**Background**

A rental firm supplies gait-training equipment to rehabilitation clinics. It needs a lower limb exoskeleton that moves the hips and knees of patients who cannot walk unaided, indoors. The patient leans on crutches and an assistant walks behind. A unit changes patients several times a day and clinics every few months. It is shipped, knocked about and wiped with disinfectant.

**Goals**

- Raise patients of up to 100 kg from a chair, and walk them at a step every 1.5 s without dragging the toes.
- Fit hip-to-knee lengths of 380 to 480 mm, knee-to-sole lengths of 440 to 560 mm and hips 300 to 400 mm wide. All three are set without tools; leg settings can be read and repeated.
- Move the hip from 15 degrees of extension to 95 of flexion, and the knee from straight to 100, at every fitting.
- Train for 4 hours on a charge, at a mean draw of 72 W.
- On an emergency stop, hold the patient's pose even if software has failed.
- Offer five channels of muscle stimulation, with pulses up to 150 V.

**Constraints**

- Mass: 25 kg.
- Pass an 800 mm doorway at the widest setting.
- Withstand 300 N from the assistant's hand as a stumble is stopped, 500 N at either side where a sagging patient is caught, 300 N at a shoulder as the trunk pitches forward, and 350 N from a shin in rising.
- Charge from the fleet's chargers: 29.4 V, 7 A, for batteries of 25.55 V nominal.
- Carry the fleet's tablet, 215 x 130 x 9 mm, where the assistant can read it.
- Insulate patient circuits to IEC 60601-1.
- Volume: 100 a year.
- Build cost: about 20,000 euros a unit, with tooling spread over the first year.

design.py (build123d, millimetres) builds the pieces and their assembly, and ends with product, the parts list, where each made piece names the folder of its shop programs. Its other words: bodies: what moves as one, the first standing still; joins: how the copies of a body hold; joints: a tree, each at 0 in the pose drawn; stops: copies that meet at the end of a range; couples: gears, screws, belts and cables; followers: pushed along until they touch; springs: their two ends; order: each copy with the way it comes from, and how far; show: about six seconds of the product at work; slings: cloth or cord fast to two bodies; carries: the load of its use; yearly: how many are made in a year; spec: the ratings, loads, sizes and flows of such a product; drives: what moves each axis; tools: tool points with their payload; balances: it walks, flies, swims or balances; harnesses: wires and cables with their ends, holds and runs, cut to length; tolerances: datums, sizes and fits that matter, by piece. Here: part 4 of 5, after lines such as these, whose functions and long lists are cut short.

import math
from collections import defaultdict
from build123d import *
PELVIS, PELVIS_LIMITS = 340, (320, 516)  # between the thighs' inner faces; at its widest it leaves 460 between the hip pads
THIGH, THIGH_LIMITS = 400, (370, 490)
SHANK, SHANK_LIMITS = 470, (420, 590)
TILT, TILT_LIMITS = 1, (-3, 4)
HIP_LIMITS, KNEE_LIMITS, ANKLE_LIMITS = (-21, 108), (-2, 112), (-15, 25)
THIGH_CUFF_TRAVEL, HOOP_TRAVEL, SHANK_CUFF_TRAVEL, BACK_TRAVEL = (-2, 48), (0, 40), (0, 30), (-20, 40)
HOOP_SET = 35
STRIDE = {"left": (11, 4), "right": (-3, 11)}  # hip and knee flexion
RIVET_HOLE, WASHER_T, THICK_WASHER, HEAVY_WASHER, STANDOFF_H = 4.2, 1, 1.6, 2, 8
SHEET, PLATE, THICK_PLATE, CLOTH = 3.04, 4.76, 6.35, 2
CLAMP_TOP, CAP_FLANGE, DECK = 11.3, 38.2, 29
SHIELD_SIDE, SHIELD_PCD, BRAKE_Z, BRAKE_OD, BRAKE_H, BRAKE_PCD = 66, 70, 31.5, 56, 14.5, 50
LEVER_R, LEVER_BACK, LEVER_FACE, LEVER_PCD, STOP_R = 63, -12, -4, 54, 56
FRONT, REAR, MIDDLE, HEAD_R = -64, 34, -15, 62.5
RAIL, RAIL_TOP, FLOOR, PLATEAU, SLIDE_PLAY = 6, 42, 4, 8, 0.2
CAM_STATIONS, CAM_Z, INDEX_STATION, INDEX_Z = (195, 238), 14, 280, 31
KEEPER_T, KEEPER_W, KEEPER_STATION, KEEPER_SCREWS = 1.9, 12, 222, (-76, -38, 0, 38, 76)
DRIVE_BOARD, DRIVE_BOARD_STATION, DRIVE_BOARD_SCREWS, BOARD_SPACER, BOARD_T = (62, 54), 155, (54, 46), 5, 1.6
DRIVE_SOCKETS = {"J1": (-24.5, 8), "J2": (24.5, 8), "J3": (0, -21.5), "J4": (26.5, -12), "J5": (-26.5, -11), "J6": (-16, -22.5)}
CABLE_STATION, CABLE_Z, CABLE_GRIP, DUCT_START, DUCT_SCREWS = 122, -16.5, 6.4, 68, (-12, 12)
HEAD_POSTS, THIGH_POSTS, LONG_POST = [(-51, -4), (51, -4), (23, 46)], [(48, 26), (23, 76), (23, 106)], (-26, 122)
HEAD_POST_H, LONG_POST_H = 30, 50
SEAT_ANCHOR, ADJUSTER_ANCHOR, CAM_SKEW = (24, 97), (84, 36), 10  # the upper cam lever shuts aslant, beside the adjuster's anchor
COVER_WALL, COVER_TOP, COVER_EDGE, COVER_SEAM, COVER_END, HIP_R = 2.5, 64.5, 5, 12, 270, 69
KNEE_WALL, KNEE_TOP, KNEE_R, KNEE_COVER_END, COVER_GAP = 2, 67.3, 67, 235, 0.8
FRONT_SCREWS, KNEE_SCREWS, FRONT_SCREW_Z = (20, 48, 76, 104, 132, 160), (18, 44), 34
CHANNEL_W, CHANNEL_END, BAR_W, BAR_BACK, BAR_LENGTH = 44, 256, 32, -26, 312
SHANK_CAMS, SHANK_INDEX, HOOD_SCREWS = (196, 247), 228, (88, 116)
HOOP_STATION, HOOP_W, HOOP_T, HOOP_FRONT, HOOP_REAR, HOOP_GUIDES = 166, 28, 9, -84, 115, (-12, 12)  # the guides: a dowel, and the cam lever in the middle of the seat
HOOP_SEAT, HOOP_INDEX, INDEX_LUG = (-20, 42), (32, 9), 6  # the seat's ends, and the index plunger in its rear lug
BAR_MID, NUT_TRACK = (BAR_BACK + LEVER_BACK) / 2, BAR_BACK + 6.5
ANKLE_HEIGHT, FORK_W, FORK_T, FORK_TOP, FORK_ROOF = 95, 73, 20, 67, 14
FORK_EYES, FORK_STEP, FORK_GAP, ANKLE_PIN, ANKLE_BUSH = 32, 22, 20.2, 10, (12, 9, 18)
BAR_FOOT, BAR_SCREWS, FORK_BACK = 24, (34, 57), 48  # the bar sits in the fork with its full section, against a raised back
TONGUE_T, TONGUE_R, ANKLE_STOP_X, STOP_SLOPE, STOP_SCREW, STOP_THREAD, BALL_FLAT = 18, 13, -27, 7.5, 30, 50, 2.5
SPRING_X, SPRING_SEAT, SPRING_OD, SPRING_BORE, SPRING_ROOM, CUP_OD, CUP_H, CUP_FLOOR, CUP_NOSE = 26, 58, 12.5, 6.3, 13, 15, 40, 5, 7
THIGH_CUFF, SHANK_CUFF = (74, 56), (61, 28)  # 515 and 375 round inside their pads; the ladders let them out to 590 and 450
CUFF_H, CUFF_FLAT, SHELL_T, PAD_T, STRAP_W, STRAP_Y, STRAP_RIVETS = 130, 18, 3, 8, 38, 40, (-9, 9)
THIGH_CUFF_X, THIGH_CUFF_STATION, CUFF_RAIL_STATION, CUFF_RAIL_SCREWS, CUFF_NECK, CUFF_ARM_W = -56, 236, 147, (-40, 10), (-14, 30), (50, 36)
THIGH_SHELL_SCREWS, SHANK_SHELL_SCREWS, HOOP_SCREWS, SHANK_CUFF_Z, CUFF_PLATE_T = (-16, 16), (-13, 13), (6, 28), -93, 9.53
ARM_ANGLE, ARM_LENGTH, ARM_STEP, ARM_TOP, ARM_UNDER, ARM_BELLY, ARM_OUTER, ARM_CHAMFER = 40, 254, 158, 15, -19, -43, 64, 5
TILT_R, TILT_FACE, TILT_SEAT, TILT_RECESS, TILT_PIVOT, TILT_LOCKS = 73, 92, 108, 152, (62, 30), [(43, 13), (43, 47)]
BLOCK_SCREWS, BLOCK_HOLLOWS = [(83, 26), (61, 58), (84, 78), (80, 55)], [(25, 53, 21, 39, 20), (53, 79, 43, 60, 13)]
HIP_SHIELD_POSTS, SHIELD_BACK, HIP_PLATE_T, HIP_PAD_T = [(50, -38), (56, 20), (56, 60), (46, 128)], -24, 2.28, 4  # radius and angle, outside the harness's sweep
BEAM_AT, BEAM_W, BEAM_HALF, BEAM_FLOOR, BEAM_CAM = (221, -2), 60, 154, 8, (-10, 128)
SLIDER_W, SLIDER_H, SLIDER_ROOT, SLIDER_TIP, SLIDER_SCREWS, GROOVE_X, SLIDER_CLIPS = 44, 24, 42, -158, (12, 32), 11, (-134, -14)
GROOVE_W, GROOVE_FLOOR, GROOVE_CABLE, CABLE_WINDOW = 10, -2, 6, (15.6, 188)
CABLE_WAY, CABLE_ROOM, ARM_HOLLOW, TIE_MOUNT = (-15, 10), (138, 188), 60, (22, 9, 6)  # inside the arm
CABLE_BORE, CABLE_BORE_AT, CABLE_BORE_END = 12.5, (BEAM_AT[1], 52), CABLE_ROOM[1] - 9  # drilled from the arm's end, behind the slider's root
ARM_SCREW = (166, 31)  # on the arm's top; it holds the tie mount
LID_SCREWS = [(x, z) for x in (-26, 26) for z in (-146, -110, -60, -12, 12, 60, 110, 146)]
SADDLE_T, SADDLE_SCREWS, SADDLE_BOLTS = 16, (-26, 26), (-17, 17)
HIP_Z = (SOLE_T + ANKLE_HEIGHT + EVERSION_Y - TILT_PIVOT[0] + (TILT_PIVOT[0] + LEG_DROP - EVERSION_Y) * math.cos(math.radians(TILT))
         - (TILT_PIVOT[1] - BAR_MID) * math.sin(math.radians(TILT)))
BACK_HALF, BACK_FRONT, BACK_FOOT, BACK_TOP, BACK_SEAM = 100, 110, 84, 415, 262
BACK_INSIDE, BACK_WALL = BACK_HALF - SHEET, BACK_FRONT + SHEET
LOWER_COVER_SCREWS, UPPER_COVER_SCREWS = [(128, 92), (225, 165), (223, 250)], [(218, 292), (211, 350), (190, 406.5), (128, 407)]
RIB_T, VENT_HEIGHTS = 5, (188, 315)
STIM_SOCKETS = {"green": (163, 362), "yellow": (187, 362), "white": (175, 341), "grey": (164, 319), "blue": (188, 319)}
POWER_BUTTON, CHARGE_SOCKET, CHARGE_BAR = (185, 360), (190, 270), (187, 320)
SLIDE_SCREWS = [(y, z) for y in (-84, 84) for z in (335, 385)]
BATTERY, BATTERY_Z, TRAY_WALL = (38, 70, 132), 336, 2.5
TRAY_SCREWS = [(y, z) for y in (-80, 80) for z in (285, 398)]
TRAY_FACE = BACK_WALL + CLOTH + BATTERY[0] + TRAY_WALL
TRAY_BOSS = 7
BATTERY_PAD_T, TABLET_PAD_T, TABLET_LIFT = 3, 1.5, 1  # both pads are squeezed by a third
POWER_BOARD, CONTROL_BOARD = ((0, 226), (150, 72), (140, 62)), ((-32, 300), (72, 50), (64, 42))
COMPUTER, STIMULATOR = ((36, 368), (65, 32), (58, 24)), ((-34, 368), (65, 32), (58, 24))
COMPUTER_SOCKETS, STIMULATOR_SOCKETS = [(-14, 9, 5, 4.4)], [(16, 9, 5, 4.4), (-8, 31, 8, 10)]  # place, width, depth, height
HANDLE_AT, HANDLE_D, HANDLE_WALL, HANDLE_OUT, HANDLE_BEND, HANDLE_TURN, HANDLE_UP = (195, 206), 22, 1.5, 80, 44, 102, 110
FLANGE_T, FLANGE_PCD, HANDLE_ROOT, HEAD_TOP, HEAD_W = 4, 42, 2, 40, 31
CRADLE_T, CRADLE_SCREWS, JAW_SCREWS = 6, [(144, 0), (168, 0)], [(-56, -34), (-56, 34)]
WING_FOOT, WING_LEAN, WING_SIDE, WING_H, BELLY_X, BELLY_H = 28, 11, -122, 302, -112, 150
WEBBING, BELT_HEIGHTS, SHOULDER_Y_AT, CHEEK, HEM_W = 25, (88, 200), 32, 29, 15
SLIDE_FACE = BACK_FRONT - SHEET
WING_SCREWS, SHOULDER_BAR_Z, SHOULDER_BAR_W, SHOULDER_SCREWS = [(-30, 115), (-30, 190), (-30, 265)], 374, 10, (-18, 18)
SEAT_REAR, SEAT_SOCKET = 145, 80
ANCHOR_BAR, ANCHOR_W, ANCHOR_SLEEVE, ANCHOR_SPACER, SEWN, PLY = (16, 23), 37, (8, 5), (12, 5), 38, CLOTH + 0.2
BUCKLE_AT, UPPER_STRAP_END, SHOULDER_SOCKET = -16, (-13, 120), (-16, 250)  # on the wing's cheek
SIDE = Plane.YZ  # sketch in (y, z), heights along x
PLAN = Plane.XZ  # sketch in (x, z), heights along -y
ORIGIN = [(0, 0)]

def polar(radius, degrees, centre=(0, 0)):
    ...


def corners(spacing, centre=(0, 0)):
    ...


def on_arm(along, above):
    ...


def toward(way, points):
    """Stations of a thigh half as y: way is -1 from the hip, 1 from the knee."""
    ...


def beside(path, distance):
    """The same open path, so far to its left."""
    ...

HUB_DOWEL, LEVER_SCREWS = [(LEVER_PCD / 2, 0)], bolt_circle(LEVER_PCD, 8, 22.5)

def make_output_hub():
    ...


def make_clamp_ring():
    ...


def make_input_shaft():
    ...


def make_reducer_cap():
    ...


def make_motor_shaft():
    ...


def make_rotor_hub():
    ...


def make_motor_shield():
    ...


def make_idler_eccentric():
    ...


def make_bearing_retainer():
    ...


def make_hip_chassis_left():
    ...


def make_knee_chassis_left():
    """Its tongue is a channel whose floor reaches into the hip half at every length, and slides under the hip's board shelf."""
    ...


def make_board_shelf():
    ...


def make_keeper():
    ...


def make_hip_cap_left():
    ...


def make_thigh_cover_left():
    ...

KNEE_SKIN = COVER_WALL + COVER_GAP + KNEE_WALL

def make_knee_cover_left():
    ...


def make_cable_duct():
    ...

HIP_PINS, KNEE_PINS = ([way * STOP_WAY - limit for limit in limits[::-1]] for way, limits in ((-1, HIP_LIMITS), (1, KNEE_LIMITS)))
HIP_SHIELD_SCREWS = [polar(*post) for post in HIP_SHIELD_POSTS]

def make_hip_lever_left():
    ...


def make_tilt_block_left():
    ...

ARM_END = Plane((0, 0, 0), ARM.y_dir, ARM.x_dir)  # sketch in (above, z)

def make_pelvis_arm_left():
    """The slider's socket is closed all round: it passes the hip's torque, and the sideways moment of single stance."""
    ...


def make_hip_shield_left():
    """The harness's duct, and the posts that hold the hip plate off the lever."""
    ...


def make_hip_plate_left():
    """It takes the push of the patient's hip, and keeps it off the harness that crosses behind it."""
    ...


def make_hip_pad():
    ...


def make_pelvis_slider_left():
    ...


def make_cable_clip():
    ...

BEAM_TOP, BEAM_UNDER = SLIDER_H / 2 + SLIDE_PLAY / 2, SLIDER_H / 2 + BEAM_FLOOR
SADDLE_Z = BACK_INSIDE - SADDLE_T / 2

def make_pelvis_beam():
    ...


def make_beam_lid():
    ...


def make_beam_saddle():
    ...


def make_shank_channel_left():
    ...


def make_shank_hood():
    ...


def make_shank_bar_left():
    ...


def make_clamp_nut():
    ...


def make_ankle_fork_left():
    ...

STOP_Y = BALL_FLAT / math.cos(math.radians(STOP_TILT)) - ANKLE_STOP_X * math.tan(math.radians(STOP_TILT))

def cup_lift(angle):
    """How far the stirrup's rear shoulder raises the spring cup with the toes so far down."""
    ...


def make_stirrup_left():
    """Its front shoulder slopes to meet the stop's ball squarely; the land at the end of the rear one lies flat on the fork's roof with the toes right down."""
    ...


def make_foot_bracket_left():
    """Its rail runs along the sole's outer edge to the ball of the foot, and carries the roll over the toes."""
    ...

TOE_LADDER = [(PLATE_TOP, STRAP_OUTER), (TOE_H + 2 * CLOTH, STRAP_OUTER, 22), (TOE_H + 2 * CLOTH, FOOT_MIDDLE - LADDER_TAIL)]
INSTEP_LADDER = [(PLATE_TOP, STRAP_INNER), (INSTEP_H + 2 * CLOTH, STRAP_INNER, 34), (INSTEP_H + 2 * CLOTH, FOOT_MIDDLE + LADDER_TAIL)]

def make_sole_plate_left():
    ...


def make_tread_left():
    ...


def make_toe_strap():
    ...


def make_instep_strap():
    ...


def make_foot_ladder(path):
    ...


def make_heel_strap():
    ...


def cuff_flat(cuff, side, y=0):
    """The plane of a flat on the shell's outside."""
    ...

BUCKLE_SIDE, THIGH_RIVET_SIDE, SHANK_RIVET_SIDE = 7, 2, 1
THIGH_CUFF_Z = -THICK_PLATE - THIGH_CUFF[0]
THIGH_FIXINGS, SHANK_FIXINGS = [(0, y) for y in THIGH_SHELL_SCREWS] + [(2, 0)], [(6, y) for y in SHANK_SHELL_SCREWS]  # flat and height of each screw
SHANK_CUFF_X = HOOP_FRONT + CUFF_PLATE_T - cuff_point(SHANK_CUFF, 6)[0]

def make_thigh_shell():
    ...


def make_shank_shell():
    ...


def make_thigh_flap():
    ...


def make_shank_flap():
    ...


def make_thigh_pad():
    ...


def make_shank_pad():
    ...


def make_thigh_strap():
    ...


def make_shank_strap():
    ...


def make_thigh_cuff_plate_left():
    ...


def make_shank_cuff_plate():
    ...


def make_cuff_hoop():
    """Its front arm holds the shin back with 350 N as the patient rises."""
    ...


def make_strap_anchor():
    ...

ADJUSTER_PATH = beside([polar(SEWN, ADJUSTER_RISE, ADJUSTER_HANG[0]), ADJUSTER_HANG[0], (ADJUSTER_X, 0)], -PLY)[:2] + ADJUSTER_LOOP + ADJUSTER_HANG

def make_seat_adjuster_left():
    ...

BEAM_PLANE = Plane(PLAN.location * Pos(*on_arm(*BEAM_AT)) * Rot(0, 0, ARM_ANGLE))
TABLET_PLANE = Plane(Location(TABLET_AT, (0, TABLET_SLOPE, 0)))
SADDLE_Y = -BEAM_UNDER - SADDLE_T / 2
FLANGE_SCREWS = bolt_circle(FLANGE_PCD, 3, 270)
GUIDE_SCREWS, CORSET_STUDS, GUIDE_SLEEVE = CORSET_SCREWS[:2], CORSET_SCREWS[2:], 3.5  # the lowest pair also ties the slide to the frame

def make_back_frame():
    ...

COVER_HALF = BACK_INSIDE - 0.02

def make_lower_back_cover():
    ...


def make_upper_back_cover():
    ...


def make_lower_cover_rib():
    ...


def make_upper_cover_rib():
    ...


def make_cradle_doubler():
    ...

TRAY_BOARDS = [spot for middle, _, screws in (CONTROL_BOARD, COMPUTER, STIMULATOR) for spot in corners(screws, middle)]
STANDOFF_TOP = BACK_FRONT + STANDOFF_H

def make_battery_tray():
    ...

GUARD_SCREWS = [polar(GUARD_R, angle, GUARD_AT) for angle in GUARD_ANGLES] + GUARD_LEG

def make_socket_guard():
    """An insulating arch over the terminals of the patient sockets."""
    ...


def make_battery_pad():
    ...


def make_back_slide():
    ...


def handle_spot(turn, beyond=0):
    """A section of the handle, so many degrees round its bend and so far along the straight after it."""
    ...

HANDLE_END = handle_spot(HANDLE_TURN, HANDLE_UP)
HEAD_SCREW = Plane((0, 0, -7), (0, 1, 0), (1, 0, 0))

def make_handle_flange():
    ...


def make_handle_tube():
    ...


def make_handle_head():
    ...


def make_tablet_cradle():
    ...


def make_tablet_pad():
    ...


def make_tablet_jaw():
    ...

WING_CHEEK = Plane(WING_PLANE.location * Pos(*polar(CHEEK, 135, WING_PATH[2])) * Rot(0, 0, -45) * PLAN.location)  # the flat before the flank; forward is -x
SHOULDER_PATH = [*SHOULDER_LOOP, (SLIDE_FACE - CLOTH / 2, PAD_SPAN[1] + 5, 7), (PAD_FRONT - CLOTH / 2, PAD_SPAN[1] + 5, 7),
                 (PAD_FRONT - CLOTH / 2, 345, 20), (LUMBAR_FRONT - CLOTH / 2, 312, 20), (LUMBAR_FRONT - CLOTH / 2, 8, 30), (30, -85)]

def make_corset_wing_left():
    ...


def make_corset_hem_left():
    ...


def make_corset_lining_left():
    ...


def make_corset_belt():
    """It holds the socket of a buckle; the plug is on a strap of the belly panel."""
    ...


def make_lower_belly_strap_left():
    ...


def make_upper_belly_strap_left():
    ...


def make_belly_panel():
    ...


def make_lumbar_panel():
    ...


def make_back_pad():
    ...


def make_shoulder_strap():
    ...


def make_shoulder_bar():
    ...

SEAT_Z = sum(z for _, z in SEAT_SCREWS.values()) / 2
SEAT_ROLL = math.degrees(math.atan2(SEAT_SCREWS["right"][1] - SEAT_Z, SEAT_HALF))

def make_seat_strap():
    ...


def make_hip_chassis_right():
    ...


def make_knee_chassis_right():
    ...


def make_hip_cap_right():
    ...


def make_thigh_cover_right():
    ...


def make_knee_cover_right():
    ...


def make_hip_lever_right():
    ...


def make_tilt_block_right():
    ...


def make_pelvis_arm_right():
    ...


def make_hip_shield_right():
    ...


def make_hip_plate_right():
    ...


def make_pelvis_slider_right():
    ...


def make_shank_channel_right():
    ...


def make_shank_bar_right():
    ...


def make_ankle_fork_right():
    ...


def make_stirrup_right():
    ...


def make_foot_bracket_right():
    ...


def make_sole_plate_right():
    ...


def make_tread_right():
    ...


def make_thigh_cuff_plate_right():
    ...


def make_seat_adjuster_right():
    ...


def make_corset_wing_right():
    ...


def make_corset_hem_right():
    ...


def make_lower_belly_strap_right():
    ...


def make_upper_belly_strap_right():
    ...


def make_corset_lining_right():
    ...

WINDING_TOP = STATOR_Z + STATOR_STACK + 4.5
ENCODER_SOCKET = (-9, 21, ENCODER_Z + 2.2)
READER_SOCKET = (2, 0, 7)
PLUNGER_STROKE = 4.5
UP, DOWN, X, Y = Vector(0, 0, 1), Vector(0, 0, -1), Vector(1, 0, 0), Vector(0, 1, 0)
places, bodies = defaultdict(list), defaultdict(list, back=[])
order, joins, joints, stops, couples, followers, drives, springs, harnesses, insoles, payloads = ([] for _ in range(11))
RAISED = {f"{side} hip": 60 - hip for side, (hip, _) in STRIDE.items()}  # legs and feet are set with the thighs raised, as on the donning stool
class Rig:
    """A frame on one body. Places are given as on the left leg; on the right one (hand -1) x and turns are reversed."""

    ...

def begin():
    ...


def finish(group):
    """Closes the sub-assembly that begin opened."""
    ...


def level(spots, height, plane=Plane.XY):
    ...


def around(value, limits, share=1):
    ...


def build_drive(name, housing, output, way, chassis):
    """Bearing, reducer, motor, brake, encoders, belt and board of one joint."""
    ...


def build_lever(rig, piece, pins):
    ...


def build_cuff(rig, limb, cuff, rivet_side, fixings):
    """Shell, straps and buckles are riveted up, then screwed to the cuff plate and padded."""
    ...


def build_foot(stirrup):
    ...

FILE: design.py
def build_ankle(shank, angle):
    """The shank bar with ankle and foot; angle is how far the toes point down."""
    side = shank.side
    lower = shank.at(0, ANKLE_HEIGHT - SHANK, body=f"{side} lower shank")
    axis = lower.at(z=BAR_MID)
    stirrup = axis.at(turn=angle, body=f"{side} stirrup")
    begin()
    fork = axis.put("Ankle fork")
    # With the sole level the spring is squeezed by 11 and pushes with 102 N: 2.7 N m hold a limp foot's toes up. On the land it is squeezed by 24 of its 25.6.
    tappet = axis.at(SPRING_X, cup_lift(angle), body=f"{side} spring cup")
    axis.screws("Set", "M12x10", [(SPRING_X, SPRING_SEAT + 10, 0)], Y)
    spring, = tappet.fit("Rear ankle spring", [(0, CUP_FLOOR, 0)], Y, -Y, 90)
    cup, = tappet.fit("Spring cup", [(0, 0, 0)], Y, -Y, 90)
    tappet.joint(tappet.body, "slide", lower, Y, around(cup_lift(angle), map(cup_lift, ANKLE_LIMITS)))
    springs.append({"copy": spring, "from": [tappet.body, tappet.point(0, CUP_FLOOR, 0)], "to": [lower.body, axis.point(SPRING_X, SPRING_SEAT, 0)]})
    begin()
    tongue = stirrup.put("Stirrup")
    for way in (UP, DOWN):
        stirrup.fit("Ankle bush", [tuple(way * TONGUE_T / 2)], way, press=tongue)
    axis.step(finish(f"{side} bushed stirrup"), -Y)
    axis.at(z=-FORK_EYES / 2).put("Ankle pin", press=fork)
    stirrup.joint(f"{side} ankle", "hinge", lower, UP, around(angle, ANKLE_LIMITS), after=RAISED, holds_by="load")  # the gait swings it; the spring takes it back to the thrust screw
    followers.append({"joint": tappet.body, "between": [cup, tongue], "toward": -1})
    stop = axis.on(Plane((ANKLE_STOP_X, STOP_Y, 0), X, Y)).put("Ankle stop", travel=90)  # sets the upward limit from 0 to 15 degrees
    axis.screws("Set", "M12x10", [(ANKLE_STOP_X, STOP_Y - BALL_FLAT + STOP_SCREW + 10, 0)], Y)  # locks it
    stops.extend({"joint": f"{side} ankle", "at": limit - angle, "between": [end, tongue]} for limit, end in zip(ANKLE_LIMITS, (stop, fork)))
    bar = lower.put("Shank bar", DOWN)
    axis.screws("Sunk", "M6x20", [(0, y, FORK_EYES / 2) for y in BAR_SCREWS])
    build_foot(stirrup)
    return lower, bar, finish(f"{side} lower leg")


def build_plunger(name, rig, at, out=X):
    mount = rig.on(Plane(at, Y, out))
    pin = mount.at(body=name)
    parts = [mount.copy("Plunger body"), pin.copy("Plunger pin")]
    mount.step(parts, travel=25)
    pin.joint(name, "slide", rig, UP, (0, PLUNGER_STROKE), holds_by=parts)
    stops.extend({"joint": name, "at": end, "between": parts} for end in (0, PLUNGER_STROKE))
    return {**RAISED, name: PLUNGER_STROKE}


def build_shank(shank, ankle_angle):
    side = shank.side
    begin()
    channel, pads = build_lever(shank, "Shank channel", KNEE_PINS)
    begin()
    hood = shank.put("Shank hood")
    shank.fit("Insert M4", [(0, -s, LEVER_FACE) for s in HOOD_SCREWS], DOWN, press=hood)
    shank.step(finish(f"{side} hood"))
    shank.screws("Sunk", "M4x14", [(0, -s, LEVER_BACK) for s in HOOD_SCREWS], DOWN)
    guide = shank.at(HOOP_GUIDES[0], -HOOP_STATION, -11.5).put("Dowel 6x16", press=channel)
    shank.step(finish(f"{side} upper shank"), DOWN, 90)
    shank.screws("Sunk", "M5x14", level(LEVER_SCREWS, LEVER_BACK), DOWN)

    lower, bar, group = build_ankle(shank, ankle_angle)
    shank.step(group, DOWN)
    shank.at(z=NUT_TRACK - THICK_PLATE).put("Clamp nut", DOWN, 20)
    cams = [shank.on(Plane((0, -s, LEVER_FACE), -Y, UP)).put("Cam lever 22") for s in SHANK_CAMS]
    released = build_plunger(f"{side} shank index", shank, (CHANNEL_W / 2, -SHANK_INDEX, BAR_MID))
    lower.setting(f"{side} shank length", "slide", shank, -Y, around(SHANK, SHANK_LIMITS), [channel, bar], cams[::-1], after=released)

    ring = shank.at(HOOP_SET, -HOOP_STATION, body=f"{side} cuff hoop").on(Plane.XY)
    cuff = ring.at(SHANK_CUFF_X, 0, SHANK_CUFF_Z, body=f"{side} shank cuff")
    hoop = ring.put("Cuff hoop", travel=160)
    cam = ring.at(HOOP_GUIDES[1] - HOOP_SET, 0, HOOP_T, turn=180, body=shank.body).put("Cam lever 20")
    released = build_plunger(f"{side} hoop index", shank, (HOOP_INDEX[0], -HOOP_STATION - HOOP_INDEX[1], -INDEX_LUG), DOWN)
    begin()
    cuff.on(cuff_flat(SHANK_CUFF, 6)).put("Shank cuff plate")
    build_cuff(cuff, "Shank", SHANK_CUFF, SHANK_RIVET_SIDE, SHANK_FIXINGS)
    cuff.step(finish(f"{side} padded shank cuff"), DOWN, 130)
    front = ring.at(HOOP_FRONT - HOOP_T, 0, SHANK_CUFF_Z, body=cuff.body)
    washers = front.fit("Heavy washer M5", [(0, 0, z) for z in HOOP_SCREWS], -X, travel=20)
    bolts = front.screws("Button", "M5x20", [(-HEAVY_WASHER, 0, z) for z in HOOP_SCREWS], -X)  # 9 of thread in the plate
    ring.setting(f"{side} shank cuff depth", "slide", shank, X, around(HOOP_SET, HOOP_TRAVEL), [cam, hoop], [cam, guide], after=released)
    cuff.setting(f"{side} shank cuff inset", "slide", ring, DOWN, SHANK_CUFF_TRAVEL, [washers[0], hoop], bolts[::-1])
    return pads


def screw_anchor(rig, screw):
    """The screw tightens on a sleeve, about which the anchor swivels."""
    rig.put("Anchor sleeve", travel=20)
    rig.at(z=ANCHOR_SLEEVE[1]).put("Washer M5", travel=20)
    rig.screws("Button", screw, level(ORIGIN, ANCHOR_SLEEVE[1] + WASHER_T))


def build_leg(hand):
    side = "left" if hand > 0 else "right"
    hip_angle, knee_angle = STRIDE[side]
    pelvis = Rig(Plane((0, -hand * PELVIS / 2, HIP_Z), X * hand, Y * -hand).location, f"{side} pelvis arm", hand)
    tilt_axis = pelvis.at(TILT_FACE, *TILT_PIVOT, roll=TILT, body=f"{side} hip lever")
    hip = tilt_axis.at(-TILT_FACE, -TILT_PIVOT[0], -TILT_PIVOT[1])
    thigh = hip.at(turn=-hip_angle, body=f"{side} thigh")
    knee = thigh.at(0, -THIGH, body=f"{side} lower thigh")
    shank = knee.at(turn=knee_angle, body=f"{side} shank")

    begin()
    knee_chassis = knee.put("Knee chassis")
    knee_board, knee_pin = build_drive(f"{side} knee", knee, shank, 1, knee_chassis)
    knee.fit(f"Post {HEAD_POST_H}", level(HEAD_POSTS, DECK))
    knee_half = finish(f"{side} knee half")

    begin()
    hip_chassis = thigh.put("Hip chassis")
    hip_board, hip_pin = build_drive(f"{side} hip", thigh, hip, -1, hip_chassis)
    thigh.fit(f"Post {HEAD_POST_H}", level(toward(-1, HEAD_POSTS + THIGH_POSTS), DECK))
    thigh.fit(f"Post {LONG_POST_H}", level(toward(-1, [LONG_POST]), PLATEAU))
    thigh.step(knee_half, travel=90)
    for x, inward in ((FRONT + RAIL / 2, X), (REAR - RAIL / 2, -X)):
        rail = thigh.on(Plane((x, -KEEPER_STATION, RAIL_TOP), inward, UP))
        rail.put("Keeper")
        last = rail.screws("Button", "M3x8", [(0, s, KEEPER_T) for s in KEEPER_SCREWS])[-1]
    cams = [knee.on(Plane((REAR, s, CAM_Z), handle, X)).put("Cam lever 14") for s, handle in zip(CAM_STATIONS, (-Y, Y.rotate(Axis.X, -CAM_SKEW)))]
    released = build_plunger(f"{side} thigh index", thigh, (REAR, -INDEX_STATION, INDEX_Z))
    knee.setting(f"{side} thigh length", "slide", thigh, -Y, around(THIGH, THIGH_LIMITS), [cams[0], hip_chassis], cams[::-1], after=released)
    wire_thigh(thigh, last, hip_board, knee_board)

    begin()
    _, pads = build_lever(hip, "Hip lever", HIP_PINS)
    hip.put("Tilt block")
    hip.screws("Sunk", "M6x16", level(BLOCK_SCREWS, LEVER_BACK), DOWN)
    hip.step(finish(f"{side} hip lever and block"), DOWN, 100)
    hip.screws("Sunk", "M5x14", level(LEVER_SCREWS, LEVER_BACK), DOWN)
    thigh.joint(f"{side} hip", "hinge", hip, DOWN, around(hip_angle, HIP_LIMITS))
    stops.extend({"joint": f"{side} hip", "at": limit - hip_angle, "between": [hip_pin, buffer]} for limit, buffer in zip(HIP_LIMITS, pads[::-1]))

    begin()
    arm = pelvis.put("Pelvis arm")
    roof = pelvis.at(turn=ARM_ANGLE).on(Plane((ARM_SCREW[0], CABLE_WAY[1], ARM_SCREW[1]), X, -Y))
    anchor = roof.copy("Tie mount")
    pelvis.step([anchor], DOWN)
    roof.screws("Button", "M4x10", level(ORIGIN, CABLE_WAY[1] - ARM_TOP), DOWN)
    beam = pelvis.at(*on_arm(*BEAM_AT), turn=ARM_ANGLE)
    slider = beam.put("Pelvis slider", DOWN)
    beam.screws("Button", "M6x20", [(BEAM_CAM[0], ARM_UNDER - BEAM_AT[1], z) for z in SLIDER_SCREWS], -Y)
    clips = [beam.at(GROOVE_X, GROOVE_CABLE, z).put("Cable clip", Y, glue=slider) for z in SLIDER_CLIPS]
    pelvis.step(finish(f"{side} arm and slider"), X)
    hip.fit("Tilt pivot", [(TILT_SEAT, *TILT_PIVOT)], X)
    locks = hip.screws("Cap", "M8x30", level(TILT_LOCKS, TILT_SEAT, SIDE), X)
    tilt_axis.setting(f"{side} hip tilt", "hinge", pelvis, X, around(TILT, TILT_LIMITS), [locks[0], arm], after=RAISED)
    duct = thigh.put("Cable duct", DOWN)
    thigh.screws("Button", "M3x8", [(x, -CABLE_STATION, -3) for x in DUCT_SCREWS], DOWN)
    shield = hip.put("Hip shield", DOWN)
    guard = hip.put("Hip plate", DOWN)
    hip.screws("Sunk", "M3x18", level(HIP_SHIELD_SCREWS, SHIELD_BACK), DOWN)
    hip.put("Hip pad", DOWN, glue=guard)  # on self-adhesive hook tape
    pelvis.on(Plane(ARM_END.from_local_coords((*CABLE_BORE_AT, ARM_LENGTH)), UP, ARM_END.z_dir)).put("Blanking plug", press=arm)

    pads = build_shank(shank, hip_angle - knee_angle)
    shank.joint(f"{side} knee", "hinge", knee, UP, around(knee_angle, KNEE_LIMITS))
    stops.extend({"joint": f"{side} knee", "at": limit - knee_angle, "between": [knee_pin, buffer]} for limit, buffer in zip(KNEE_LIMITS, pads[::-1]))

    mount = thigh.at(THIGH_CUFF_X, -THIGH_CUFF_STATION, body=f"{side} thigh cuff")
    begin()
    plate = mount.put("Thigh cuff plate")
    build_cuff(mount.on(Plane((0, 0, THIGH_CUFF_Z))), "Thigh", THIGH_CUFF, THIGH_RIVET_SIDE, THIGH_FIXINGS)
    mount.step(finish(f"{side} padded thigh cuff"), DOWN)
    washers = thigh.fit("Washer M6", [(x, -CUFF_RAIL_STATION, -THICK_PLATE) for x in CUFF_RAIL_SCREWS], DOWN, travel=20)
    bolts = thigh.screws("Button", "M6x16", [(x, -CUFF_RAIL_STATION, -THICK_PLATE - THICK_WASHER) for x in CUFF_RAIL_SCREWS], DOWN)
    mount.setting(f"{side} thigh cuff depth", "slide", thigh, X, THIGH_CUFF_TRAVEL, [washers[0], plate], bolts[::-1])
    pelvis.step(finish(f"{side} leg"), travel=220)

    cam = beam.at(body="back").on(Plane((BEAM_CAM[0], SLIDER_H / 2, BEAM_CAM[1] - PELVIS / 2), X, Y)).put("Cam lever 32", travel=45)
    beam.setting(f"{side} pelvis width", "slide", BACK, UP, around(PELVIS, PELVIS_LIMITS, 0.5), [cam, slider])
    wire_leg(beam, pelvis.at(turn=ARM_ANGLE), hip, thigh, locks[-1], cam, clips, anchor, shield, duct, hip_board)

    thigh.put("Hip cap", travel=80)
    thigh.put("Thigh cover", travel=80)
    thigh.screws("Sunk", "M3x12", level(toward(-1, HEAD_POSTS + THIGH_POSTS + [LONG_POST]), COVER_TOP))
    thigh.screws("Sunk", "M3x8", [(FRONT - COVER_WALL, -s, FRONT_SCREW_Z) for s in FRONT_SCREWS], -X)
    knee.put("Knee cover", travel=80)
    knee.screws("Sunk", "M3x12", level(HEAD_POSTS, KNEE_TOP))
    knee.screws("Sunk", "M3x12", [(FRONT - KNEE_SKIN, s, FRONT_SCREW_Z) for s in KNEE_SCREWS], -X)
    foot = thigh.on(Plane((REAR, -ADJUSTER_ANCHOR[0], ADJUSTER_ANCHOR[1]), -Y, X))
    foot.put("Anchor spacer", travel=20)  # it leaves room for the strap's loop
    swivel = foot.at(z=ANCHOR_SPACER[1])
    begin()
    adjuster = thigh.wrap("Seat adjuster", tie=swivel.put("Strap anchor"))
    start, end = (Vector(*p[:2], ADJUSTER_ANCHOR[1]) for p in beside(ADJUSTER_PATH, -CLOTH / 2)[-5:-3])
    thigh.on(Plane(start + (end - start) * 0.7, end - start, (end - start).cross(UP))).put("Buckle plug", travel=20, sew=adjuster)
    swivel.step(finish(f"{side} adjuster on its anchor"), travel=30)
    screw_anchor(swivel, "M5x20")
    return thigh


BACK = Rig(Pos(0, 0, HIP_Z), "back")


def flank(spot, hand):
    """A frame on the outside of the back's left (1) or right (-1) wall."""
    return BACK.on(Plane((spot[0], -hand * BACK_HALF, spot[1]), X * hand, Y * -hand))


def panel_part(rig, piece, size):
    rig.put(piece, travel=40)
    rig.fit(f"Panel nut M{size}", [(0, 0, -SHEET)], DOWN, travel=22)


def build_handle(hand, button):
    rig = flank(HANDLE_AT, hand)
    head = rig.on(Plane(HANDLE_END))
    begin()
    flange = rig.put("Handle flange")
    tube = rig.put("Handle tube", weld=flange)  # TIG fillet all round
    rig.step(finish(f"{button.lower()} handle"))
    rig.screws("Button", "M5x10", level(FLANGE_SCREWS, FLANGE_T))
    grip = rig.copy("Grip")
    order.append({"put": [grip], "along": tube})
    joins.append([grip, tube, "press"])  # stretched over the tube, and drawn at its fitted bore
    begin()
    knob = head.put("Handle head")
    head.fit("Insert M3", level(ORIGIN, HEAD_W / 2, HEAD_SCREW), X, press=knob)
    shell = finish(f"{button.lower()} shell")
    begin()
    top = head.at(z=HEAD_TOP)
    top.put(button)
    top.step(shell, DOWN)
    top.fit("Panel nut M16", [(0, 0, -SHEET)], DOWN, travel=60)
    head.step(finish(f"{button.lower()} head"))
    head.screws("Button", "M3x8", level(ORIGIN, HEAD_W / 2, HEAD_SCREW), X)  # its tip pins the head to the tube


def build_back():
    frame = BACK.put("Back frame")
    BACK.fit("Clinch nut", level(SLIDE_SCREWS, BACK_WALL, SIDE), X, press=frame)
    for hand in (1, -1):
        flank(HANDLE_AT, hand).fit("Clinch nut", level(FLANGE_SCREWS, -SHEET), DOWN, press=frame)
    BACK.fit("Clinch standoff", level(corners(POWER_BOARD[2], POWER_BOARD[0]) + TRAY_SCREWS, BACK_FRONT, SIDE), X, -X, press=frame)

    beam = BACK.on(BEAM_PLANE)
    begin()
    beam.put("Pelvis beam")
    lid = beam.put("Beam lid", Y)
    beam.at(GROOVE_X, BEAM_TOP + SHEET).put("Window grommet", Y, glue=lid)
    beam.screws("Button", "M4x10", level(LID_SCREWS, -BEAM_TOP - SHEET, PLAN), Y)
    beam.step(finish("closed beam"), travel=270)
    for way in (1, -1):
        saddle = beam.at(0, SADDLE_Y, way * SADDLE_Z)
        saddle.put("Beam saddle", -Y)
        saddle.screws("Button", "M5x25", [(x, -SADDLE_T / 2, 0) for x in SADDLE_SCREWS], -Y)
        saddle.screws("Button", "M8x16", [(x, 0, way * (SADDLE_T / 2 + SHEET)) for x in SADDLE_BOLTS], UP * way)

    for colour, spot in STIM_SOCKETS.items():
        panel_part(flank(spot, 1), f"Socket {colour}", 14)
    for piece, spot in (("Power button", POWER_BUTTON), ("Charge socket", CHARGE_SOCKET), ("Charge bar", CHARGE_BAR)):
        panel_part(flank(spot, -1), piece, 16)
    build_handle(1, "Stop button")
    build_handle(-1, "Emergency stop")

    wall = BACK.on(SIDE)
    wall.at(*POWER_BOARD[0], STANDOFF_TOP).put("Power board", travel=130)
    wall.screws("Cap", "M3x8", level(corners(POWER_BOARD[2], POWER_BOARD[0]), STANDOFF_TOP + BOARD_T))
    BACK.put("Battery pad", X, 130, glue=frame)
    for way in (-1, 1):
        BACK.at(BACK_WALL + CLOTH + BATTERY[0] / 2, way * BATTERY[1] / 2, BATTERY_Z).put("Battery", X, 130)
    BACK.put("Battery tray", X, 130)
    wall.screws("Cap", "M3x10", level(TRAY_SCREWS, STANDOFF_TOP + 4))
    order.append({"put": [BACK.copy("Socket guard")], "path": [X * 4, UP * 110]})
    BACK.fit("Tapping screw", level(GUARD_SCREWS, BACK_HALF, PLAN), -Y, travel=20)
    for piece, (middle, _, _) in (("Control board", CONTROL_BOARD), ("Computer", COMPUTER), ("Stimulator", STIMULATOR)):
        wall.at(*middle, TRAY_FACE + TRAY_BOSS).put(piece)
    wire_back(wall, wall.fit("Tapping screw", level(TRAY_BOARDS, TRAY_FACE + TRAY_BOSS + BOARD_T))[-1])


def close_back():
    for half, screws in (("Lower", LOWER_COVER_SCREWS), ("Upper", UPPER_COVER_SCREWS)):
        begin()
        cover = BACK.put(f"{half} back cover")
        for way in (1, -1):
            rib = BACK.at(0, -way * (COVER_HALF - RIB_T / 2)).put(f"{half} cover rib", Y * -way, glue=cover)
            BACK.fit("Insert M3", level(screws, way * COVER_HALF, PLAN), Y * -way, press=rib)
        if half == "Upper":
            BACK.put("Cradle doubler", DOWN, 20, glue=cover)
            begin()
            cradle = BACK.put("Tablet cradle")
            BACK.fit("Insert M4", level(CRADLE_SCREWS, BACK_TOP), DOWN, press=cradle)
            BACK.step(finish("cradle with inserts"))
            BACK.screws("Button", "M4x12", level(CRADLE_SCREWS, BACK_TOP - 2 * SHELL_T), DOWN)
        BACK.step(finish(f"{half.lower()} cover with ribs"), (X + (UP if half == "Upper" else DOWN) * 0.4).normalized(), 140)
        for way in (1, -1):
            BACK.screws("Button", "M3x8", level(screws, way * BACK_HALF, PLAN), Y * -way)
    desk = BACK.on(TABLET_PLANE)
    desk.put("Tablet pad", glue=cradle)
    desk.at(z=TABLET_LIFT).put("Tablet", -X, 140)
    desk.put("Tablet jaw", -X)
    desk.fit("Tapping screw", level(JAW_SCREWS, -CRADLE_T - 4), DOWN, travel=20)

def build_corset():
    corset = BACK.at(body="corset")
    begin()
    slide = corset.put("Back slide")
    wings, belly_straps = {}, []

    def on_cheek(mirror_y, at, along):
        return corset.on(Plane(*[Vector(v.X, mirror_y * v.Y, v.Z) for v in (WING_CHEEK.from_local_coords(at), along, WING_CHEEK.z_dir)]))

    for side, mirror_y in (("left", 1), ("right", -1)):
        wings[side] = corset.put(f"Corset wing {side}", -X, 15)
        for facing in ("lining", "hem"):
            corset.wrap(f"Corset {facing} {side}", sew=wings[side])
        for tier, height in zip(("Lower", "Upper"), BELT_HEIGHTS):
            waist = corset.at(0, 0, WING_FOOT, roll=mirror_y * WING_LEAN).at(z=height, roll=90 - 90 * mirror_y)
            belt = waist.wrap("Corset belt", sew=wings[side])
            buckle = on_cheek(mirror_y, (BUCKLE_AT, height, 1.5 * CLOTH), WING_CHEEK.x_dir).put("Belt buckle", sew=belt)
            belly_straps.append(corset.wrap(f"{tier} belly strap {side}", tie=buckle))
        on_cheek(mirror_y, (*SHOULDER_SOCKET, CLOTH / 2), WING_CHEEK.y_dir).put("Buckle socket", sew=wings[side])
    start, end = (Vector(x, 0, z) for x, z, *_ in beside(SHOULDER_PATH, -CLOTH / 2)[-2:])
    for way in (-1, 1):
        hanger = corset.at(0, way * SHOULDER_Y_AT)
        foot = hanger.on(Plane((SLIDE_FACE, 0, SHOULDER_BAR_Z), Y, -X))
        foot.fit("Bar spacer", [(x, 0, 0) for x in SHOULDER_SCREWS], travel=10)
        strap = hanger.wrap("Shoulder strap", tie=foot.at(z=CLOTH).put("Shoulder bar", travel=10))
        foot.screws("Sunk", "M4x10", [(x, 0, -SHEET) for x in SHOULDER_SCREWS], DOWN)
        hanger.on(Plane(start + (end - start) * 0.4, end - start, Y.cross(end - start))).put("Buckle plug", travel=20, sew=strap)
    corset.screws("Sunk", "M4x12", level(CORSET_STUDS, BACK_FRONT, SIDE), X)
    corset.fit("Washer M4", level(CORSET_STUDS, SLIDE_FACE - CLOTH, SIDE), -X, travel=10)
    corset.fit("Lock nut", level(CORSET_STUDS, SLIDE_FACE - CLOTH - WASHER_T, SIDE), -X, travel=10)
    panel = corset.put("Belly panel", -X)  # it hangs on the four buckles, and comes off for donning
    joins.extend([panel, strap, "sew"] for strap in belly_straps)
    corset.step(finish("corset on its slide"), -X, 250)
    bolts = BACK.screws("Button", "M5x10", level(SLIDE_SCREWS, BACK_FRONT - SHEET, SIDE), -X)
    corset.fit("Washer M4", level(GUIDE_SCREWS, SLIDE_FACE - CLOTH, SIDE), -X, travel=10)
    corset.screws("Button", "M4x16", level(GUIDE_SCREWS, SLIDE_FACE - CLOTH - WASHER_T, SIDE), -X)
    for piece, height in (("Guide sleeve", 0), ("Washer M4", GUIDE_SLEEVE), ("Lock nut", GUIDE_SLEEVE + WASHER_T)):
        order.append({"put": [corset.copy(piece, spot, X) for spot in level(GUIDE_SCREWS, BACK_FRONT + height, SIDE)], "path": [X * 12, DOWN * 60]})
    cushion_pad = corset.wrap("Back pad", glue=wings["left"])  # both pads are on self-adhesive hook tape
    corset.wrap("Lumbar panel", glue=cushion_pad)
    corset.at(BACK_FRONT, 0, SLIDE_SCREWS[0][1]).setting("back height", "slide", BACK, UP, BACK_TRAVEL, [bolts[0], slide], [bolts[1], bolts[0]])


def build_seat(thighs):
    seat_rig = Rig(BACK.frame, thighs[0].body).at(z=SEAT_Z, roll=SEAT_ROLL).at(z=-SEAT_Z)
    swivels = [thigh.on(Plane((SEAT_ANCHOR[0], -SEAT_ANCHOR[1], -HEAVY_WASHER), polar(1, STRIDE[thigh.side][0]), DOWN)) for thigh in thighs]
    for swivel in swivels:
        swivel.at(z=-HEAVY_WASHER).put("Heavy washer M5", travel=20)  # it leaves room for the strap's loop
    begin()
    eyes = [swivel.put("Strap anchor") for swivel in swivels]
    strap = seat_rig.wrap("Seat strap")
    joins.extend([strap, eye, "tie"] for eye in eyes)
    for way in (-1, 1):
        seat_rig.on(Plane((SEAT_REAR + CLOTH / 2, way * SEAT_SOCKET, SEAT_Z), Y * way, X)).put("Buckle socket", travel=20, sew=strap)
    BACK.step(finish("seat strap on its anchors"), X)
    for swivel in swivels:
        screw_anchor(swivel, "M5x16")
    return [strap, *[thigh.body for thigh in thighs]]


# ---------------------------------------------------------------- wiring
# The nets of each plug, from pin 1.

BUS_NETS = ["+24V", "+24V", "ON", "CANH", "GND", "GND", "RUN", "CANL"]
PHASES, BRAKE_NETS = ["U", "V", "W"], ["BRAKE_FEED", "BRAKE"]
MOTOR_ENCODER_NETS, JOINT_ENCODER_NETS = ["+5V", "GND", "A", "B", "INDEX", "ANGLE"], ["+5V", "GND", "CLOCK", "DATA", "SELECT"]
LINK_NETS = ["+5V", "GND", "CANH", "CANL", "RUN", "ARM", "LEVEL", "PRECHARGE", "RAIL_L", "RAIL_R"]
POWER_BUTTON_NETS, STOP_NETS = ["STANDBY", "ON", "+5V", "GND"], ["ON", "COIL", "+5V", "RUN"]
COMPUTER_NETS, STIMULATOR_NETS = (["+5V", "GND", f"TO_{name}", f"FROM_{name}"] for name in ("COMPUTER", "STIMULATOR"))
BAR_NETS = ["+5V", "GND", "BAR"]
COLOURS = {"+24V": "red", "+5V": "orange", "GND": "black", "CANH": "yellow", "CANL": "green"}
LEG_FUSE = PACK_FUSE = 15
PATIENT_COLUMNS = 2 * len(STIM_SOCKETS) - 1
EITHER = "both bus sockets are alike and in parallel"
SPARE_COLOURS = ["brown", "blue", "white", "grey", "violet", "pink", "blue", "brown", "white", "grey"]


def pins(nets, size, amps):
    """Pin-to-pin wires from end a to end b; the signals take a few milliamperes."""
    supply = any(net in ("+5V", "+24V") for net in nets)
    return [[net, f"a.{pin}", f"b.{pin}", f"{size} {COLOURS.get(net) or SPARE_COLOURS[pin - 1]}", amps if not supply or net in ("+5V", "+24V", "GND", "STANDBY", "ON", "COIL") else 0.02]
            for pin, net in enumerate(nets, 1)]


def bus_wires(feed="+24V"):
    """Two pairs for the motor supply, the logic supply, the run signal, and CAN as a twisted pair."""
    wires = [[net if net != "+24V" or feed == net else f"{feed}>{net}", *rest] for net, *rest in pins(BUS_NETS, "AWG16 PTFE", LEG_FUSE / 2) if net in ("+24V", "GND")]
    wires += [wire for wire in pins(BUS_NETS, "AWG24 PTFE", 0.3) if wire[0] in ("ON", "RUN")]
    cores = [[net, str(pin), str(pin), COLOURS[net], 0.03] for pin, net in enumerate(BUS_NETS, 1) if net.startswith("CAN")]
    return {"wires": wires, "cables": [{"kind": "2x0.14 twisted pair, PTFE, flex", "d": 1.8, "from": "a", "to": "b", "cores": cores}]}


def header(board, reference, **more):
    return {"board": board, "ref": reference, **more}


def terminal(copy, by, rig, at, out, row=X, **more):
    return {"on": copy, "by": by, "at": rig.point(*at), "out": rig.way(out), "row": rig.way(row), **more}


def module_plug(copy, by, rig, socket):
    return terminal(copy, by, rig, (socket[0], -10, socket[3]), UP)


def led(rig, *points):
    return [rig.point(*point) for point in points]


def taped(copy, rig, at, along):
    return {"by": "tape", "on": copy, "at": rig.point(*at), "along": rig.way(along)}


def lead(name, after, a, b, length, points, wires, cover="sleeve", **holds):
    harnesses.append({"name": name.capitalize(), "after": after, "ends": {"a": a, "b": b}, "holds": holds,
                      "runs": [{"via": ["a", length, *points, "b"], **({"cover": cover} if cover else {})}], "wires": wires})


def wire_drive(name, after, board, motor, sensor, front, shield, windings, brake, encoder, reader):
    """The four leads of a drive; front is the side of the motor's x on which the thigh's front lies."""
    lead(f"{name} motor", after, header(board, "J3"), terminal(windings, "lead", motor, (0, 28.2, WINDING_TOP - 2.5), Y, pitch=2.1), 55,
         led(motor, (0, 37, 30), (0, 43, 46)), pins(PHASES, "AWG16 PTFE", 8.7))
    lead(f"{name} brake", after, header(board, "J4"), terminal(brake, "lead", motor, (*polar(BRAKE_OD / 2, 45), 41), Vector(polar(1, 45)), UP, pitch=1.2), 62,
         led(motor, (26, 32, 41), (27, 54, 37)), pins(BRAKE_NETS, "AWG26 PTFE", 0.3), "twisted")
    lead(f"{name} motor encoder", after, header(board, "J5"), terminal(encoder, "JST GH 6", motor, ENCODER_SOCKET, Y), 66,
         led(motor, (-14, 32, 48), (-23, 41, 46), (-26, 57, 36)), pins(MOTOR_ENCODER_NETS, "AWG28 PTFE", 0.05), "twisted")
    across = [(-8, 61, 32), (8, 63, 32), (21, 50, 32)] if front > 0 else [(-21, 47, 33)]
    lead(f"{name} joint encoder", after, header(board, "J6"), terminal(reader, "JST GH 5", sensor, READER_SOCKET, UP, Y), 86 if front > 0 else 42,
         [*led(motor, *across), "near", 41, "far", 56, *led(motor, (29 * front, -42, 48))], pins(JOINT_ENCODER_NETS, "AWG28 PTFE", 0.05), "twisted",
         **{hold: taped(shield, motor, (31 * front, y, BRAKE_Z + 1.2), -Y) for hold, y in (("near", 28), ("far", -12))})


def wire_thigh(thigh, after, hip_board, knee_board):
    """The link between the two drive boards lies in a loop, which the thigh's length takes up."""
    first, second = ("J2", "J1")[::thigh.hand]
    start = DRIVE_BOARD_STATION + DRIVE_SOCKETS["J1"][1]
    loop = led(thigh, (-34, -start, 50), (-8, -start - 10, 56), (14, -THIGH / 2, 55), (-8, start + 10 - THIGH, 56), (-34, start - THIGH, 50))
    harnesses.append({"name": f"{thigh.side.title()} thigh link", "after": after, "ends": {"a": header(hip_board, first, keyed=EITHER), "b": header(knee_board, second, keyed=EITHER)},
                      "runs": [{"via": ["a", 195, *loop, "b"], "cover": "braid"}], **bus_wires()})


def wire_leg(beam, arm, hip, thigh, laid, plugged, clips, anchor, shield, duct, hip_board):
    """One length from the power board through slider and pelvis arm, across the hip axis and into the thigh.

    It is threaded into the loose leg, where both housings go on in the open, and shield and duct are laid over it.
    Its plug enters the beam ahead of the slider and comes out of the lid's window: the leg parts from the back at the power board.
    """
    side, grip, lever, hand = hip.side, DUCT_START + 6, hip.at(turn=ARM_ANGLE), hip.hand
    holds = {**{name: {"by": clip, "at": beam.point(GROOVE_X, GROOVE_CABLE, z), "along": beam.way(UP)} for name, clip, z in zip(("tip", "root"), clips, SLIDER_CLIPS)},
             "arm": {"tie": anchor, "at": arm.point(ARM_SCREW[0] - 10, 0, ARM_SCREW[1]), "along": arm.way(DOWN)},
             "shield": {"by": shield, "at": lever.point(grip, 0, CABLE_Z), "along": lever.way(-X), "after": shield},
             "duct": {"by": duct, "at": thigh.point(0, -grip, CABLE_Z), "along": thigh.way(-Y), "after": duct},
             "wall": taped(f"Hip chassis {side}-1", thigh, (0, -CABLE_STATION - 1.2, PLATEAU - 2), UP)}
    run = ["a", 190, *led(BACK, (176, -54 * hand, 204), (198, -28 * hand, 194), (186, -10 * hand, 170)),
           "tip", SLIDER_CLIPS[1] - SLIDER_CLIPS[0], "root", 148, *led(beam, (GROOVE_X, GROOVE_CABLE - 2, 30)), *led(arm, *[(along, *CABLE_BORE_AT) for along in (214, 176)]),
           "arm", 125, *led(lever, (155, 0, -2), (135, 0, CABLE_Z)), "shield", 151, *led(hip, (4, -2, CABLE_Z)),
           "duct", 64, *led(thigh, (0, 18 - CABLE_STATION, CABLE_Z)), "wall", 96, *led(thigh, (1, -CABLE_STATION - 1, 34), (5, -142, 57)), "b"]
    ends = {"a": header("Power board-1", "J3" if side == "left" else "J4", after=plugged, fitted_in_place=True, keyed="each reaches its own side only"),
            "b": header(hip_board, "J1" if side == "left" else "J2", fitted_in_place=True, keyed=EITHER)}
    harnesses.append({"name": f"{side.title()} leg", "after": laid, "ends": ends, "holds": holds, "runs": [{"via": run, "cover": "braid"}], **bus_wires(f"+24V_{side[0].upper()}")})


def wire_back(wall, after):
    power, control = "Power board-1", "Control board-1"
    for number, way in ((1, -1), (2, 1)):
        y = way * BATTERY[1] / 2
        pack = terminal(f"Battery-{number}", "lead", BACK, (146, y, BATTERY_Z - BATTERY[2] / 2), DOWN, Y, pitch=5)
        wires = [["GND", "a.1", "b.1", "AWG14 silicone black", PACK_FUSE], [f"PACK_{'LR'[number - 1]}", "a.2", "b.2", "AWG14 silicone red", PACK_FUSE]]
        lead(f"battery {number}", after, header(power, f"J{number}", keyed="both packs are alike"), pack, 90, led(BACK, (170, y, 236), (176, y + 10 * way, 252), (156, y + 6 * way, 254)), wires, None)
    lead("link", after, header(power, "J8"), header(control, "J1"), 100, led(BACK, (165, -60, 242), (188, -52, 265)), pins(LINK_NETS, "AWG24 PTFE", 1.2), "twisted")

    def panel(piece, spot, depth):
        return terminal(f"{piece}-1", "solder", flank(spot, -1), (0, 0, -depth), DOWN, pitch=3)

    lead("charger", after, header(power, "J5"), panel("Charge socket", CHARGE_SOCKET, 14), 88, led(BACK, (160, 60, 246), (186, 62, 262)), pins(["CHARGE", "GND"], "AWG16 PTFE", 7), None)
    lead("power button", after, header(power, "J6"), panel("Power button", POWER_BUTTON, 22), 100, [*led(BACK, (156, 48, 238)), "tray", 95, *led(BACK, (176, 52, 352))],
         pins(POWER_BUTTON_NETS, "AWG24 PTFE", 0.6), tray=taped("Battery tray-1", BACK, (TRAY_FACE + 1.7, 46, 300), UP))
    lead("charge bar", after, header(control, "J5"), panel("Charge bar", CHARGE_BAR, 12), 105, led(BACK, (186, 14, 304), (187, 60, 318)), pins(BAR_NETS, "AWG26 PTFE", 0.05))

    # Each handle's lead is soldered to the loose button, and threaded through head, nut and tube before the head is pinned on.
    for hand, piece, plug, nets, inside in ((1, "Stop button", header(control, "J4", after=after), ["HALT", "GND"], [(190, -66, 284), (200, -68, 230)]),
                                            (-1, "Emergency stop", header(power, "J7", after=after), STOP_NETS, [(165, 62, 212), (190, 72, 207)])):
        handle = flank(HANDLE_AT, hand)
        button = terminal(f"{piece}-1", "solder", handle.on(Plane(HANDLE_END)), (0, 0, HEAD_TOP - 22), DOWN, pitch=3)
        tube = led(handle, *[handle_spot(turn).position for turn in (0, HANDLE_TURN / 2, HANDLE_TURN)], HANDLE_END.position)
        mouth = taped(f"Handle flange-{1 if hand > 0 else 2}", handle, (0, -7.6, 1), UP) | {"after": after}
        lead(piece, f"{piece}-1", plug, button, 125 if hand > 0 else 92, [*led(BACK, *inside), "mouth", 300, *tube], pins(nets, "AWG24 PTFE", 0.02 if hand > 0 else 0.6), mouth=mouth)

    top = TRAY_FACE + TRAY_BOSS + BOARD_T
    computer, stimulator = wall.at(*COMPUTER[0], top), wall.at(*STIMULATOR[0], top)
    lead("computer", after, header(control, "J2"), module_plug("Computer-1", "JST GH 4", computer, COMPUTER_SOCKETS[0]), 75,
         led(BACK, (190, 4, 338)), pins(COMPUTER_NETS, "AWG26 PTFE", 0.4), "twisted")
    lead("stimulator", after, header(control, "J3"), module_plug("Stimulator-1", "JST GH 4", stimulator, STIMULATOR_SOCKETS[0]), 60,
         led(BACK, (188, -23, 338)), pins(STIMULATOR_NETS, "AWG26 PTFE", 0.3), "twisted")
    # The pulses of 150 V leave by a 600 V plug: each channel has a column of its own, with an empty one between channels.
    ends = {"a": module_plug("Stimulator-1", f"Micro-Fit 2x{PATIENT_COLUMNS}", stimulator, STIMULATOR_SOCKETS[1])}
    runs, wires = [["a", 36, *led(BACK, (196, -44, 354)), "fan"]], []
    for channel, (colour, spot) in enumerate(STIM_SOCKETS.items()):
        ends[colour] = terminal(f"Socket {colour}-1", "solder", flank(spot, 1), (0, 0, -16), DOWN, pitch=3)
        runs.append({"via": ["fan", {"white": 32, "green": 52}.get(colour, 44), colour], "cover": "twisted"})
        wires += [[f"CHANNEL{channel + 1}{pole}", f"a.{2 * channel + 1 + PATIENT_COLUMNS * (pin - 1)}", f"{colour}.{pin}", f"AWG26 PTFE 600 V {shade}", 0.1]
                  for pin, pole, shade in ((1, "A", colour), (2, "B", "black"))]
    harnesses.append({"name": "Patient sockets", "after": after, "ends": ends, "holds": {"fan": {"at": BACK.point(190, -56, 340), "along": -Y}}, "runs": runs, "wires": wires})


# ---------------------------------------------------------------- the product

build_back()
THIGHS = [build_leg(1), build_leg(-1)]
build_corset()
close_back()
SEAT_SLING = build_seat(THIGHS)


def copies(piece, shape):
    return [place * shape for place in places[piece]]


def gait(seconds, **legs):
    move = {}
    for side, (hip, knee, ankle) in legs.items():
        drawn_hip, drawn_knee = STRIDE[side]
        move |= {f"{side} hip": hip - drawn_hip, f"{side} knee": knee - drawn_knee, f"{side} ankle": ankle - drawn_hip + drawn_knee}
    return {"move": move, "seconds": seconds}


if __name__ == "__main__":
    assembly = Compound(children=[
        *copies("Pelvis beam", make_pelvis_beam()),  # Pelvis beam
        *copies("Beam lid", make_beam_lid()),  # Beam lid
        *copies("Beam saddle", make_beam_saddle()),  # Beam saddle
        *copies("Bearing retainer", make_bearing_retainer()),  # Bearing retainer
        *copies("Reducer cap", make_reducer_cap()),  # Reducer cap
        *copies("Back slide", make_back_slide()),  # Back slide
        *copies("Pelvis arm left", make_pelvis_arm_left()),  # Pelvis arm left
        *copies("Pelvis arm right", make_pelvis_arm_right()),  # Pelvis arm right
        *copies("Ankle fork left", make_ankle_fork_left()),  # Ankle fork left
        *copies("Ankle fork right", make_ankle_fork_right()),  # Ankle fork right
        *copies("Stirrup left", make_stirrup_left()),  # Stirrup left
        *copies("Stirrup right", make_stirrup_right()),  # Stirrup right
        *copies("Cuff hoop", make_cuff_hoop()),  # Cuff hoop
        *copies("Shank cuff plate", make_shank_cuff_plate()),  # Shank cuff plate
        *copies("Hip chassis left", make_hip_chassis_left()),  # Hip chassis left
        *copies("Hip chassis right", make_hip_chassis_right()),  # Hip chassis right
        *copies("Knee chassis left", make_knee_chassis_left()),  # Knee chassis left
        *copies("Knee chassis right", make_knee_chassis_right()),  # Knee chassis right
        *copies("Thigh cuff plate left", make_thigh_cuff_plate_left()),  # Thigh cuff plate left
        *copies("Thigh cuff plate right", make_thigh_cuff_plate_right()),  # Thigh cuff plate right
        *copies("Hip lever left", make_hip_lever_left()),  # Hip lever left
        *copies("Hip lever right", make_hip_lever_right()),  # Hip lever right
        *copies("Tilt block left", make_tilt_block_left()),  # Tilt block left
        *copies("Tilt block right", make_tilt_block_right()),  # Tilt block right
        *copies("Pelvis slider left", make_pelvis_slider_left()),  # Pelvis slider left
        *copies("Pelvis slider right", make_pelvis_slider_right()),  # Pelvis slider right
        *copies("Shank channel left", make_shank_channel_left()),  # Shank channel left
        *copies("Shank channel right", make_shank_channel_right()),  # Shank channel right
        *copies("Shank bar left", make_shank_bar_left()),  # Shank bar left
        *copies("Shank bar right", make_shank_bar_right()),  # Shank bar right
        *copies("Foot bracket left", make_foot_bracket_left()),  # Foot bracket left
        *copies("Foot bracket right", make_foot_bracket_right()),  # Foot bracket right
        *copies("Output hub", make_output_hub()),  # Output hub
        *copies("Rotor hub", make_rotor_hub()),  # Rotor hub
        *copies("Back frame", make_back_frame()),  # Back frame
        *copies("Sole plate left", make_sole_plate_left()),  # Sole plate left
        *copies("Sole plate right", make_sole_plate_right()),  # Sole plate right
        *copies("Clamp ring", make_clamp_ring()),  # Clamp ring
        *copies("Input shaft", make_input_shaft()),  # Input shaft
        *copies("Motor shaft", make_motor_shaft()),  # Motor shaft
        *copies("Motor shield", make_motor_shield()),  # Motor shield
        *copies("Idler eccentric", make_idler_eccentric()),  # Idler eccentric
        *copies("Board shelf", make_board_shelf()),  # Board shelf
        *copies("Hip plate left", make_hip_plate_left()),  # Hip plate left
        *copies("Hip plate right", make_hip_plate_right()),  # Hip plate right
        *copies("Strap anchor", make_strap_anchor()),  # Strap anchor
        *copies("Shoulder bar", make_shoulder_bar()),  # Shoulder bar
        *copies("Keeper", make_keeper()),  # Keeper
        *copies("Clamp nut", make_clamp_nut()),  # Clamp nut
        *copies("Handle tube", make_handle_tube()),  # Handle tube
        *copies("Handle flange", make_handle_flange()),  # Handle flange
        *copies("Cable duct", make_cable_duct()),  # Cable duct
        *copies("Cable clip", make_cable_clip()),  # Cable clip
        *copies("Shank hood", make_shank_hood()),  # Shank hood
        *copies("Battery tray", make_battery_tray()),  # Battery tray
        *copies("Socket guard", make_socket_guard()),  # Socket guard
        *copies("Handle head", make_handle_head()),  # Handle head
        *copies("Tablet cradle", make_tablet_cradle()),  # Tablet cradle
        *copies("Tablet jaw", make_tablet_jaw()),  # Tablet jaw
        *copies("Hip cap left", make_hip_cap_left()),  # Hip cap left
        *copies("Hip cap right", make_hip_cap_right()),  # Hip cap right
        *copies("Thigh cover left", make_thigh_cover_left()),  # Thigh cover left
        *copies("Thigh cover right", make_thigh_cover_right()),  # Thigh cover right
        *copies("Knee cover left", make_knee_cover_left()),  # Knee cover left
        *copies("Knee cover right", make_knee_cover_right()),  # Knee cover right
        *copies("Hip shield left", make_hip_shield_left()),  # Hip shield left
        *copies("Hip shield right", make_hip_shield_right()),  # Hip shield right
        *copies("Thigh shell", make_thigh_shell()),  # Thigh shell
        *copies("Shank shell", make_shank_shell()),  # Shank shell
        *copies("Lower back cover", make_lower_back_cover()),  # Lower back cover
        *copies("Upper back cover", make_upper_back_cover()),  # Upper back cover
        *copies("Lower cover rib", make_lower_cover_rib()),  # Lower cover rib
        *copies("Upper cover rib", make_upper_cover_rib()),  # Upper cover rib
        *copies("Cradle doubler", make_cradle_doubler()),  # Cradle doubler
        *copies("Tread left", make_tread_left()),  # Tread left
        *copies("Tread right", make_tread_right()),  # Tread right
        *copies("Heel strap", make_heel_strap()),  # Heel strap
        *copies("Thigh flap", make_thigh_flap()),  # Thigh flap
        *copies("Shank flap", make_shank_flap()),  # Shank flap
        *copies("Thigh strap", make_thigh_strap()),  # Thigh strap
        *copies("Shank strap", make_shank_strap()),  # Shank strap
        *copies("Corset belt", make_corset_belt()),  # Corset belt
        *copies("Corset hem left", make_corset_hem_left()),  # Corset hem left
        *copies("Corset hem right", make_corset_hem_right()),  # Corset hem right
        *copies("Lower belly strap left", make_lower_belly_strap_left()),  # Lower belly strap left
        *copies("Lower belly strap right", make_lower_belly_strap_right()),  # Lower belly strap right
        *copies("Upper belly strap left", make_upper_belly_strap_left()),  # Upper belly strap left
        *copies("Upper belly strap right", make_upper_belly_strap_right()),  # Upper belly strap right
        *copies("Hip pad", make_hip_pad()),  # Hip pad
        *copies("Belly panel", make_belly_panel()),  # Belly panel
        *copies("Shoulder strap", make_shoulder_strap()),  # Shoulder strap
        *copies("Seat strap", make_seat_strap()),  # Seat strap
        *copies("Toe strap", make_toe_strap()),  # Toe strap
        *copies("Toe ladder", make_foot_ladder(TOE_LADDER)),  # Toe ladder
        *copies("Instep strap", make_instep_strap()),  # Instep strap
        *copies("Instep ladder", make_foot_ladder(INSTEP_LADDER)),  # Instep ladder
        *copies("Seat adjuster left", make_seat_adjuster_left()),  # Seat adjuster left
        *copies("Seat adjuster right", make_seat_adjuster_right()),  # Seat adjuster right
        *copies("Corset wing left", make_corset_wing_left()),  # Corset wing left
        *copies("Corset wing right", make_corset_wing_right()),  # Corset wing right
        *copies("Thigh pad", make_thigh_pad()),  # Thigh pad
        *copies("Shank pad", make_shank_pad()),  # Shank pad
        *copies("Back pad", make_back_pad()),  # Back pad
        *copies("Corset lining left", make_corset_lining_left()),  # Corset lining left
        *copies("Corset lining right", make_corset_lining_right()),  # Corset lining right
        *copies("Lumbar panel", make_lumbar_panel()),  # Lumbar panel
        *copies("Battery pad", make_battery_pad()),  # Battery pad
        *copies("Tablet pad", make_tablet_pad()),  # Tablet pad
